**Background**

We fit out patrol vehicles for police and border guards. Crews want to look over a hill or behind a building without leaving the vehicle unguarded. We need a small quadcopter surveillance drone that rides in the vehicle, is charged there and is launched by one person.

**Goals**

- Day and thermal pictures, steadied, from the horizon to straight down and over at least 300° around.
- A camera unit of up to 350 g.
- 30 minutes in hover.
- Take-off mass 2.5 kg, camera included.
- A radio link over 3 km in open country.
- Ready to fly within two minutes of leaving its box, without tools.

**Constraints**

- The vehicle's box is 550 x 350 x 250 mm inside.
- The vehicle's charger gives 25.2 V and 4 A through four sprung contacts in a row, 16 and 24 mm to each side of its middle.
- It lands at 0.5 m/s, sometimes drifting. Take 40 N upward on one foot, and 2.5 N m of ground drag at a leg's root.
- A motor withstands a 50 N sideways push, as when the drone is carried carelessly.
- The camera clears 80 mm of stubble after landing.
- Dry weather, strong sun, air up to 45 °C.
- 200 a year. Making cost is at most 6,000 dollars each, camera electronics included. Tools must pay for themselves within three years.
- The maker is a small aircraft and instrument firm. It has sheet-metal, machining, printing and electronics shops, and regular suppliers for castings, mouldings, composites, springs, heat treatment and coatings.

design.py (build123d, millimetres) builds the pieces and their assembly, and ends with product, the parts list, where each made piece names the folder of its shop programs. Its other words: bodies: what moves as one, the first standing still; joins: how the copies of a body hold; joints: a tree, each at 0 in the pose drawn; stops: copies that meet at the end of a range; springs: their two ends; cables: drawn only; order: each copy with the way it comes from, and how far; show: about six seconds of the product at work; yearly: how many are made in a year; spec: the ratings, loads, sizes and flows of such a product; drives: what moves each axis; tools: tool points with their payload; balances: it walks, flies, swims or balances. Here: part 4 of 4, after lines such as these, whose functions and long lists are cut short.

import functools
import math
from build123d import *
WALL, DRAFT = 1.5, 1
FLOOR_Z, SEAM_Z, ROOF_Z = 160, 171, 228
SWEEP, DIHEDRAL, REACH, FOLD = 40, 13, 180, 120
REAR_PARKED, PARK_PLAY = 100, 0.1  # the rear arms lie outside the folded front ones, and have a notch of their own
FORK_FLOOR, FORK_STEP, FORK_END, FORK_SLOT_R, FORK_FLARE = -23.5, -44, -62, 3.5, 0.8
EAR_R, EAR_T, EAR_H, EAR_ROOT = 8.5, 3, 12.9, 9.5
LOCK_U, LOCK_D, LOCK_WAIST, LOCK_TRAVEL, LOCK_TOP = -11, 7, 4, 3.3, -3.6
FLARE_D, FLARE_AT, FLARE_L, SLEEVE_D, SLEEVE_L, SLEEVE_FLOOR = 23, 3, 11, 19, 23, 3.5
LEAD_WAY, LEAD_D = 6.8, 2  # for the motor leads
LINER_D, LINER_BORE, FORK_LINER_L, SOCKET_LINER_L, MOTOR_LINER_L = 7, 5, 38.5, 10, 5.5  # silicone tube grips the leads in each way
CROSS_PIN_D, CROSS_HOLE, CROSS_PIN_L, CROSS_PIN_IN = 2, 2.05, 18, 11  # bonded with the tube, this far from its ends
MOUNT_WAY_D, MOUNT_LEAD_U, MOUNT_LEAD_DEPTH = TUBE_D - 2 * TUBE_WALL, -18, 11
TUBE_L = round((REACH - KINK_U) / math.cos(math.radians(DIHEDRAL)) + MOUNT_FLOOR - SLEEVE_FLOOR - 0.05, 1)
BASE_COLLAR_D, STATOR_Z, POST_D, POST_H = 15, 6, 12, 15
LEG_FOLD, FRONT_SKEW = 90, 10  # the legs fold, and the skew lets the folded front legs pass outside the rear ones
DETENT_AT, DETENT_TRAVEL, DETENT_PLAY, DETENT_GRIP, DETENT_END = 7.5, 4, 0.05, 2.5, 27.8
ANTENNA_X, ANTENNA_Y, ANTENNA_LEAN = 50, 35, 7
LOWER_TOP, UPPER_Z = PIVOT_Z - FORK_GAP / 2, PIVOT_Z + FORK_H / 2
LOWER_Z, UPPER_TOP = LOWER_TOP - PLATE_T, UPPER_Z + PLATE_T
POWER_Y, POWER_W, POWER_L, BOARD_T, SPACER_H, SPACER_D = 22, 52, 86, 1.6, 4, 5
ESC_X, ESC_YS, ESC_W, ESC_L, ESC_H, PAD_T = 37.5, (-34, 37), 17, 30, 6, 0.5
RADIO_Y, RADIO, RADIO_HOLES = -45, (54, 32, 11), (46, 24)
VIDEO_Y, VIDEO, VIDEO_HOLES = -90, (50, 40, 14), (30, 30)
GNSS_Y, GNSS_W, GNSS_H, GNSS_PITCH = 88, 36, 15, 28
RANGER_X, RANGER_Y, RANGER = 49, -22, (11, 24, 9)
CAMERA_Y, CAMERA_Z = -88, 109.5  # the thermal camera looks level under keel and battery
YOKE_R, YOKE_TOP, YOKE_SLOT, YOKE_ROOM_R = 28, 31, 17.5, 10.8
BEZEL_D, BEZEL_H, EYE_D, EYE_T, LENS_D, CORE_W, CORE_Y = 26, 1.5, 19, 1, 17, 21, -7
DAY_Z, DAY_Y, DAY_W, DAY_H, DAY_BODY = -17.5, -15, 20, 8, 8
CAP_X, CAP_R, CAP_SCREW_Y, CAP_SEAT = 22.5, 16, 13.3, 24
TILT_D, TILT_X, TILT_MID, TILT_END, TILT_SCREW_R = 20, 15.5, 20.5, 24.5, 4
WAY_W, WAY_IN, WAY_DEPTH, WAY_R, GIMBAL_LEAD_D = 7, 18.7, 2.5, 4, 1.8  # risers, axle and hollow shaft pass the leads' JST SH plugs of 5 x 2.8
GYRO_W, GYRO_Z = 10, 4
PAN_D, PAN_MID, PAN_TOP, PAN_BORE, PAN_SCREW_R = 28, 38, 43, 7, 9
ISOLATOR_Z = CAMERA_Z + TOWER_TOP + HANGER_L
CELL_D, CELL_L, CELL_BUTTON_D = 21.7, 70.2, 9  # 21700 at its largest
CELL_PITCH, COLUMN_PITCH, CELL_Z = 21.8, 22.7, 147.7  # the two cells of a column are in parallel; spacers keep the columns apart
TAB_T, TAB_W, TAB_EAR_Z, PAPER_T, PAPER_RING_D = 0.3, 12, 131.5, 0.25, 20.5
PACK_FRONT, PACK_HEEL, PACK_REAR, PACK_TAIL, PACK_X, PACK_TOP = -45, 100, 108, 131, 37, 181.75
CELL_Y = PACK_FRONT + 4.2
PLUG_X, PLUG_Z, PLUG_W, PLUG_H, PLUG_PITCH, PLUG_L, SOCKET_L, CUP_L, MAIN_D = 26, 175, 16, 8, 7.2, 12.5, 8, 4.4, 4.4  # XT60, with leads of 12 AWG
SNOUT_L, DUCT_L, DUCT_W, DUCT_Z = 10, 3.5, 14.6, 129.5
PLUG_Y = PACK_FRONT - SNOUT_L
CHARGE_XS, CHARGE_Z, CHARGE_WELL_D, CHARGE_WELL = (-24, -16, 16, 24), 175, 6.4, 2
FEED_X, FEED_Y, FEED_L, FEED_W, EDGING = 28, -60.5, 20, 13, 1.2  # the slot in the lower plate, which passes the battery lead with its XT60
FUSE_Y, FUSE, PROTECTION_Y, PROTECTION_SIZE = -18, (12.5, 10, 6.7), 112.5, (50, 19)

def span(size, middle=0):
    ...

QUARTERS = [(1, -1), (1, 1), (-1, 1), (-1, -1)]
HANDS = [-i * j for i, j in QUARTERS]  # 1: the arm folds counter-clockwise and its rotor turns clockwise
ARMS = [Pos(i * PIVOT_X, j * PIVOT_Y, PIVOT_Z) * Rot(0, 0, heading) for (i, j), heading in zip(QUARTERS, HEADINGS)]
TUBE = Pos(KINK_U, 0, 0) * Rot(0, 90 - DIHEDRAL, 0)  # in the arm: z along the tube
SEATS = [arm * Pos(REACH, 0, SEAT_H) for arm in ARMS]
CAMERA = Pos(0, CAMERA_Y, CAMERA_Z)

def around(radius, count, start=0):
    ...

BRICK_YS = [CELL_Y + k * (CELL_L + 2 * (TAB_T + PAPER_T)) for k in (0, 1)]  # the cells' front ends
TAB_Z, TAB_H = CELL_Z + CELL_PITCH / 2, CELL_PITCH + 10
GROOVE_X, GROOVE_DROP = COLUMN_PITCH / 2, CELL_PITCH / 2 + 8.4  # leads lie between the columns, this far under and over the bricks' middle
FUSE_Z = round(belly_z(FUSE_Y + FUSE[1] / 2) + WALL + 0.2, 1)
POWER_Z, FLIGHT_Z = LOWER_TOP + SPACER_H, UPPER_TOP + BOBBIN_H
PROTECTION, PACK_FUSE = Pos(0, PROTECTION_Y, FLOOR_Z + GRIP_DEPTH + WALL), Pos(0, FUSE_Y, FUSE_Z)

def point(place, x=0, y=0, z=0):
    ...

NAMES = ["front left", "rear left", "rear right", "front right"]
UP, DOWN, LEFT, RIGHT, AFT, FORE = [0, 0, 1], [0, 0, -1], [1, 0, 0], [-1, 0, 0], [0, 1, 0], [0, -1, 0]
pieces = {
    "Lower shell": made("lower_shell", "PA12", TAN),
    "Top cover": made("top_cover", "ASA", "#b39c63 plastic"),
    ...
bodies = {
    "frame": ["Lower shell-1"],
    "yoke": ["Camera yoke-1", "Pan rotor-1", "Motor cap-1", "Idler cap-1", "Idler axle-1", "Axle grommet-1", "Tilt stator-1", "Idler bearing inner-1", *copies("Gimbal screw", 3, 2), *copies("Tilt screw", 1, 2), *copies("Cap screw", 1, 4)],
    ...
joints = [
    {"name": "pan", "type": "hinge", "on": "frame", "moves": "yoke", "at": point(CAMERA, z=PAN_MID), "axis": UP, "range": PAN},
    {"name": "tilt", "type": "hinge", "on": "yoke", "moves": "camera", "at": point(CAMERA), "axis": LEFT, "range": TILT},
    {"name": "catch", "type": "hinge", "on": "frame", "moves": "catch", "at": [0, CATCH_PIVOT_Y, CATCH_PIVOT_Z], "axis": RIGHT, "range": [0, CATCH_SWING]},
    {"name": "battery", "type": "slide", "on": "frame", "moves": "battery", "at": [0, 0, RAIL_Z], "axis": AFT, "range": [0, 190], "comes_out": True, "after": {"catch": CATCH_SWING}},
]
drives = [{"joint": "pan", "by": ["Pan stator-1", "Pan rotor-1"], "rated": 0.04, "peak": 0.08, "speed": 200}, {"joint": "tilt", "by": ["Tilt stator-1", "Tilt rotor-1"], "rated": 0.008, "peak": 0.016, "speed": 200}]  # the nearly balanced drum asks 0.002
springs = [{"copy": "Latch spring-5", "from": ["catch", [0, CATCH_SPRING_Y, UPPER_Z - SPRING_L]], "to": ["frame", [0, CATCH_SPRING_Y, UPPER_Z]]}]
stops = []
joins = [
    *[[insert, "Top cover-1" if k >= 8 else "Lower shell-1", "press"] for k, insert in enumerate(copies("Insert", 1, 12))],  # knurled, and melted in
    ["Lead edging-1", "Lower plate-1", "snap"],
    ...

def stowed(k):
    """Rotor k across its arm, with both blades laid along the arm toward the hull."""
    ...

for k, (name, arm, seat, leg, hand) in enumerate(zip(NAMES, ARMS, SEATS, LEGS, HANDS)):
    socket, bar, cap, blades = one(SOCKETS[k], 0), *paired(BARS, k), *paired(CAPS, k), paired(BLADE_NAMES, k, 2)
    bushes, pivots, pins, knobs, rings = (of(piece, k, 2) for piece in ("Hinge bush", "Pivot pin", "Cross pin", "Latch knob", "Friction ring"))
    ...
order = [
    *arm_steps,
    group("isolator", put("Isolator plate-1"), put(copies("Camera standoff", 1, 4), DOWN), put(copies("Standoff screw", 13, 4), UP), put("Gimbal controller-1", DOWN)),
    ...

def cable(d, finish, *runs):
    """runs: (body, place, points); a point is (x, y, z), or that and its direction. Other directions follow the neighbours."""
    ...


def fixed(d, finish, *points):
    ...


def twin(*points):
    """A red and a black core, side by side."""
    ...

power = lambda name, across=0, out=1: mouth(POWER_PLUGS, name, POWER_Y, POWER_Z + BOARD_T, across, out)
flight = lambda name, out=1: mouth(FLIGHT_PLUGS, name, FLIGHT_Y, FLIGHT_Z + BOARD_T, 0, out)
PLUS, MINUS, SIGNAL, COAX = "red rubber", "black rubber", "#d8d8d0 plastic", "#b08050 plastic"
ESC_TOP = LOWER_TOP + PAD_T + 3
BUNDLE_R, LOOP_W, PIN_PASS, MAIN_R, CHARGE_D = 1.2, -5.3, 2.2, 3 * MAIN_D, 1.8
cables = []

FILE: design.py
for k, (name, arm, seat, hand, (i, j)) in enumerate(zip(NAMES, ARMS, SEATS, HANDS, QUARTERS)):
    y = ESC_YS[j > 0]
    for n, (a, up) in zip((-1, 0, 1), around(BUNDLE_R, 3, 60)):  # they cross the hinge's axis in a braided sleeve, which isn't drawn, and bend at 8 or more when it is folded
        level = lambda u, w=0: (u, hand * (w + a), up, 1, 0, 0)
        past_pins = [(-up, hand * math.copysign(PIN_PASS, a), SLEEVE_FLOOR + z, 0, 0, 1) for z in (CROSS_PIN_IN, TUBE_L - CROSS_PIN_IN)]
        cables.append(cable(LEAD_D, MINUS, ("frame", Pos(0, 0, 0), [(i * (ESC_X - 5 * n), y + j * (ESC_L / 2 - 2), ESC_TOP + 1, 0, j, 0)]),
                            ("frame", arm, [level(FORK_END - 2), level(FORK_END - 1 + FORK_LINER_L), level(LOCK_U, LOOP_W)]),
                            (f"{name} arm", arm, [level(EAR_ROOT), level(EAR_ROOT + SOCKET_LINER_L)]),
                            (f"{name} arm", arm * TUBE, [*past_pins, (3 - up, hand * a, SLEEVE_FLOOR + TUBE_L + 2, 0, 0, 1)]),
                            (f"{name} arm", seat, [(MOUNT_LEAD_U - up, hand * a, z, 0, 0, 1) for z in (-MOTOR_LINER_L - 1, 0)] + [(MOUNT_LEAD_U + 0.5 - up, hand * a, STATOR_Z - 1.6, 0, 0, 1)])))
    for n, colour in ((-1, PLUS), (1, MINUS)):
        cables.append(fixed(2.3, colour, power(f"drive {k + 1}", n * 2.5), (i * (ESC_X - n * hand * 2.5), y - j * (ESC_L / 2 - 1), ESC_TOP + 1.6, 0, j, 0)))
    x, b, top = flight(f"drive {k + 1}")[:3]
    over = max(j * y - 8, b * j) * j
    cables.append(fixed(1.2, SIGNAL, flight(f"drive {k + 1}"), (i * 39, (b + over) / 2 + (j < 0) * 6, top - 7), (i * (ESC_X + 7), over + j * 2, UPPER_Z - 2), (i * (ESC_X + 7), y, ESC_TOP + 1.3)))
for n, colour in ((-1, PLUS), (1, MINUS)):
    x, y = PLUG_X + n * PLUG_PITCH / 2, FEED_Y - 3
    cables.append(fixed(MAIN_D, colour, (x, y, PLUG_Z + PLUG_H / 2, 0, 0, 1), (x, y, LOWER_Z, 0, 0, 1), (x - 8, y + 13, LOWER_Z + 14.5, -0.55, 0.85, 0), power("battery", n * PLUG_PITCH / 2, -1)))
for i in (1, -1):
    cables.append(fixed(1.4, COAX, (i * RADIO[0] / 2, RADIO_Y, UPPER_TOP + 4, i, 0, 0), (i * 44, RADIO_Y + 10, UPPER_Z), (i * 50, -10, 198, 0, 1, 0), (i * 51, ANTENNA_Y - 14, 197, 0, 1, 0),
                        (i * ANTENNA_X, ANTENNA_Y, LOWER_TOP, 0, 0, -1), (i * ANTENNA_X, ANTENNA_Y, FLOOR_Z + WALL + 7, 0, 0, -1)))
RADIO_AFT, VIDEO_AFT = RADIO_Y + RADIO[1] / 2, VIDEO_Y + VIDEO[1] / 2
cables += [
    *twin(power("flight"), (0, POWER_Y + 38, FLIGHT_Z - 6, 0, 0, 1), flight("power", -1)),
    *twin(power("radio"), (11, POWER_Y + 31, 200, 0, -1, 0), (10, -6, 200, 0, -1, 0), (12, -17, UPPER_TOP), (14, RADIO_AFT, UPPER_TOP + 4, 0, -1, 0)),
    *twin(power("video"), (-11, POWER_Y + 31, 200, 0, -1, 0), (-10, 0, 200, 0, -1, 0), (-30, -22, 199), (-37, -40, UPPER_TOP), (-35, -70, UPPER_TOP + 4), (-VIDEO[0] / 2, VIDEO_Y + 8, UPPER_TOP + 4, 1, 0, 0)),
    fixed(1.4, SIGNAL, flight("radio"), (4, RADIO_AFT, UPPER_TOP + 7, 0, -1, 0)),
    fixed(1.4, SIGNAL, flight("video"), (-6, RADIO_AFT, UPPER_TOP + RADIO[2] + 1.5, 0, -1, 0), (-6, RADIO_Y - 12, UPPER_TOP + RADIO[2] + 1.5, 0, -1, 0), (-7.5, VIDEO_AFT, UPPER_TOP + 8, 0, -1, 0)),
    fixed(1.4, SIGNAL, flight("receiver"), (-10, GNSS_Y - GNSS_W / 2, UPPER_TOP + 6, 0, 1, 0)),
    fixed(1.2, SIGNAL, flight("range"), (41, -8, UPPER_TOP + 6), (46, RANGER_Y + 4, UPPER_Z), (50.5, RANGER_Y - 5, LOWER_TOP + 2, 0, 0, -1), (50.5, RANGER_Y - 5, FLOOR_Z + WALL + RANGER[2], 0, 0, -1)),
    *twin((VIDEO[0] / 2, VIDEO_Y, UPPER_TOP + 4, 1, 0, 0), (35, VIDEO_Y, UPPER_Z - 2, 0, 0, -1), (27, VIDEO_Y + 1, ISOLATOR_Z - 3, -1, 0.2, 0), (12, CAMERA_Y + 10.5, ISOLATOR_Z - 1.5, -1, 1, 0)),
    fixed(1.4, SIGNAL, (VIDEO[0] / 2, VIDEO_Y + 4, UPPER_TOP + 4, 1, 0, 0), (35, VIDEO_Y + 4, UPPER_Z - 2, 0, 0, -1), (27, VIDEO_Y + 5, ISOLATOR_Z - 3, -1, 0.2, 0), (12, CAMERA_Y + 15, ISOLATOR_Z - 1.5, -1, 1, 0)),
    fixed(2.3, SIGNAL, (12, VIDEO_AFT, UPPER_TOP + 5, 0, 1, 0), (12, RADIO_Y - RADIO[1] / 2, UPPER_TOP + 5, 0, 1, 0)),
]
BOARD_EDGE, RISER_X = ISOLATOR_Z - 2 - CAMERA_Z, CAP_X - 0.5


def gimbal_lead(d, i, y, tail, *camera):
    """From the gimbal controller down the pan motor's shaft, and down the yoke's side i; it ends in JST SH plugs."""
    x, level, bend = -i * 2, YOKE_TOP - WAY_DEPTH / 2, 3.2 * d
    shaft = [(x, 9, BOARD_EDGE, 0, -1, 0), (x, y, BOARD_EDGE - 9, 0, 0, -1), (x, y, PAN_TOP, 0, 0, -1)]
    way = [(x, y, level + bend, 0, 0, -1), (x + i * bend, y, level, i, 0, 0), (i * (RISER_X - bend), y, level, i, 0, 0), (i * RISER_X, y, level - bend, 0, 0, -1), *tail]
    return cable(d, MINUS, ("frame", CAMERA, shaft), ("yoke", CAMERA, way), ("camera", CAMERA, camera))


def pack_lead(d, finish, *points):
    return cable(d, finish, ("battery", Pos(0, 0, 0), points))


def up_the_duct(x):
    """From the pack's floor to a cup of its socket."""
    y, low = PLUG_Y + SOCKET_L + CUP_L / 2, DUCT_Z - 1
    return (x, y + MAIN_R, low, 0, -1, 0), (x, y, low + MAIN_R, 0, 0, 1), (x, y, PLUG_Z - MAIN_D / 2, 0, 0, 1)


into_axle = lambda y: [(-RISER_X, y, 5.8, 0, 0, -1), (5.8 - RISER_X, y, 0, 1, 0, 0)]
PLUS_X, MINUS_X = span(PLUG_PITCH, PLUG_X)
LOW_GROOVE, HIGH_GROOVE, BRICKS_END, BOARD_TOP = TAB_Z - GROOVE_DROP, TAB_Z + GROOVE_DROP, BRICK_YS[1] + CELL_L, PROTECTION.position.Z + BOARD_T
from_board = lambda x: [(x * 0.5, PROTECTION_Y + 5, BOARD_TOP, 0, -0.5, 0.85), (x, BRICKS_END + 2, HIGH_GROOVE, 0, -1, 0)]
cables += [
    gimbal_lead(GIMBAL_LEAD_D, 1, 1.5, [(RISER_X, 1.5, TILT_D / 2, 0, 0, -1)]),  # tilt motor and encoder
    gimbal_lead(GIMBAL_LEAD_D, -1, -1.5, into_axle(-1), (-CORE_W / 2, -1, 0, 1, 0, 0)),  # both cameras
    gimbal_lead(1, -1, 0, into_axle(1.2), (-11.2, CORE_Y + 11.6, 1.5, 0.8, 0.55, 0.25), (-GYRO_W / 2, CORE_Y + 12.3, GYRO_Z - 2, 1, -0.2, 0)),  # gyro
    cable(GIMBAL_LEAD_D, SIGNAL, ("frame", CAMERA, [(6, 9, BOARD_EDGE, 0, -1, 0), (4, 2.5, BOARD_EDGE - 9, 0, 0, -1), (2.6, 2.6, PAN_TOP, 0, 0, -1)])),  # pan motor and encoder
    cable(1, SIGNAL, ("camera", CAMERA, [(0, DAY_Y + 12, DAY_Z, 0, 1, 0), (0, 5, DAY_Z + 1), (0, 10, -10, 0, 0, 1), (0, CORE_Y + 11, -4, 0, -1, 0)])),
    pack_lead(MAIN_D, PLUS, (-COLUMN_PITCH, CELL_Y - PAPER_T, TAB_EAR_Z + 2.5, 0, 1, 0), (-COLUMN_PITCH, FUSE_Y - 16, TAB_EAR_Z + 2, 0, 1, -0.15), (-FUSE[0] / 2, FUSE_Y, FUSE_Z + 3.5, 1, 0, 0)),
    pack_lead(MAIN_D, PLUS, (FUSE[0] / 2, FUSE_Y + 1, FUSE_Z + 3.5, 1, 0, 0), *up_the_duct(PLUS_X)),
    pack_lead(MAIN_D, MINUS, (-GROOVE_X, BRICKS_END, LOW_GROOVE, 0, -1, 0), (-GROOVE_X, BRICK_YS[1], LOW_GROOVE, 0, -1, 0), (-GROOVE_X, 12, TAB_EAR_Z + 3, 0, -1, -0.15), (8, -5, TAB_EAR_Z + 0.5, 1, -0.1, -0.05), *up_the_duct(MINUS_X)),
    *[pack_lead(CHARGE_D, PLUS if x > 0 else MINUS, (x, PACK_TAIL - CHARGE_WELL - 4, CHARGE_Z, 0, -1, 0), (0.9 * x, PROTECTION_Y + 4, BOARD_TOP, 0, -0.6, -0.8)) for x in CHARGE_XS],
    pack_lead(CHARGE_D, PLUS, *from_board(GROOVE_X), (GROOVE_X - 1.5, CELL_Y + 4.5, HIGH_GROOVE, 0, -1, 0), (PLUS_X - MAIN_D / 2, CELL_Y - 2, PLUG_Z + 1, 1, 0, -0.3)),
    pack_lead(CHARGE_D, MINUS, (-COLUMN_PITCH, PROTECTION_Y - 5, BOARD_TOP, 0, -0.7, 0.7), (-COLUMN_PITCH, BRICKS_END + TAB_T, BOARD_TOP + 3, 0, -1, 0)),
    pack_lead(2.3, SIGNAL, *from_board(-GROOVE_X), (-GROOVE_X, BRICK_YS[1], HIGH_GROOVE, 0, -1, 0), (-GROOVE_X, CELL_Y, HIGH_GROOVE, 0, -1, 0)),  # a balancing lead to each link, and the thermistor's pair
]


def spun(turns):
    return {f"{name} rotor": -hand * 360 * turns for name, hand in zip(NAMES, HANDS)}


PARKED = {joint: angle + spun(7).get(joint, 0) for k in range(4) for joint, angle in stowed(k).items()}
for k in (1, 2):  # the rear blades come to lie beside the front ones
    PARKED[f"{NAMES[k]} rotor"] += HANDS[k] * (FOLD + REAR_PARKED - 180)
show = [
    {"move": {**spun(2), "pan": -70, "tilt": 25}, "seconds": 1.2, "steady": True},
    {"move": {**spun(5), "pan": 110, "tilt": 55}, "seconds": 1.6, "steady": True},
    {"move": {**{joint: PARKED[joint] for joint in spun(7)}, "pan": 0, "tilt": 90}, "seconds": 1.2},
    {"move": {**PARKED, **{f"{name} latch": LOCK_TRAVEL for name in NAMES}, **{f"{name} detent": DETENT_TRAVEL for name in NAMES}}, "seconds": 0.6},
    {"move": {"front left fold": FOLD, "front right fold": FOLD, "rear left leg": LEG_FOLD, "rear right leg": LEG_FOLD}, "seconds": 0.9},
    {"move": {"rear left fold": REAR_PARKED, "rear right fold": REAR_PARKED, "front left leg": LEG_FOLD, "front right leg": LEG_FOLD}, "seconds": 0.9},
    {"move": {f"{name} {lock}": 0 for name in NAMES for lock in ("latch", "detent")}, "seconds": 0.3},
]

product = {
    "name": "Micro surveillance quadcopter",
    "yearly": 200,
    "pieces": pieces,
    "bodies": bodies,
    "joins": joins,
    "joints": joints,
    "drives": drives,
    "stops": stops,
    "springs": springs,
    "cables": cables,
    "order": order,
    "show": show,
    "balances": True,
    "tools": [{"on": "Camera base-1", "at": point(CAMERA), "payload_kg": 0.35}],
    "spec": {"grams": 2500, "volts": 21.6, "watts": 290, "run_hours": 0.5,
             "loads": [{"on": "Red hub bar-1", "newtons": 14, "way": UP},  # full thrust of a rotor
                       {"on": "Foot-1", "newtons": 40, "way": UP},  # a landing at 0.5 m/s
                       {"joint": "front left leg", "newton_metres": 2.5},  # the same while it drifts
                       {"joint": "front left fold", "newton_metres": 9}]},
}
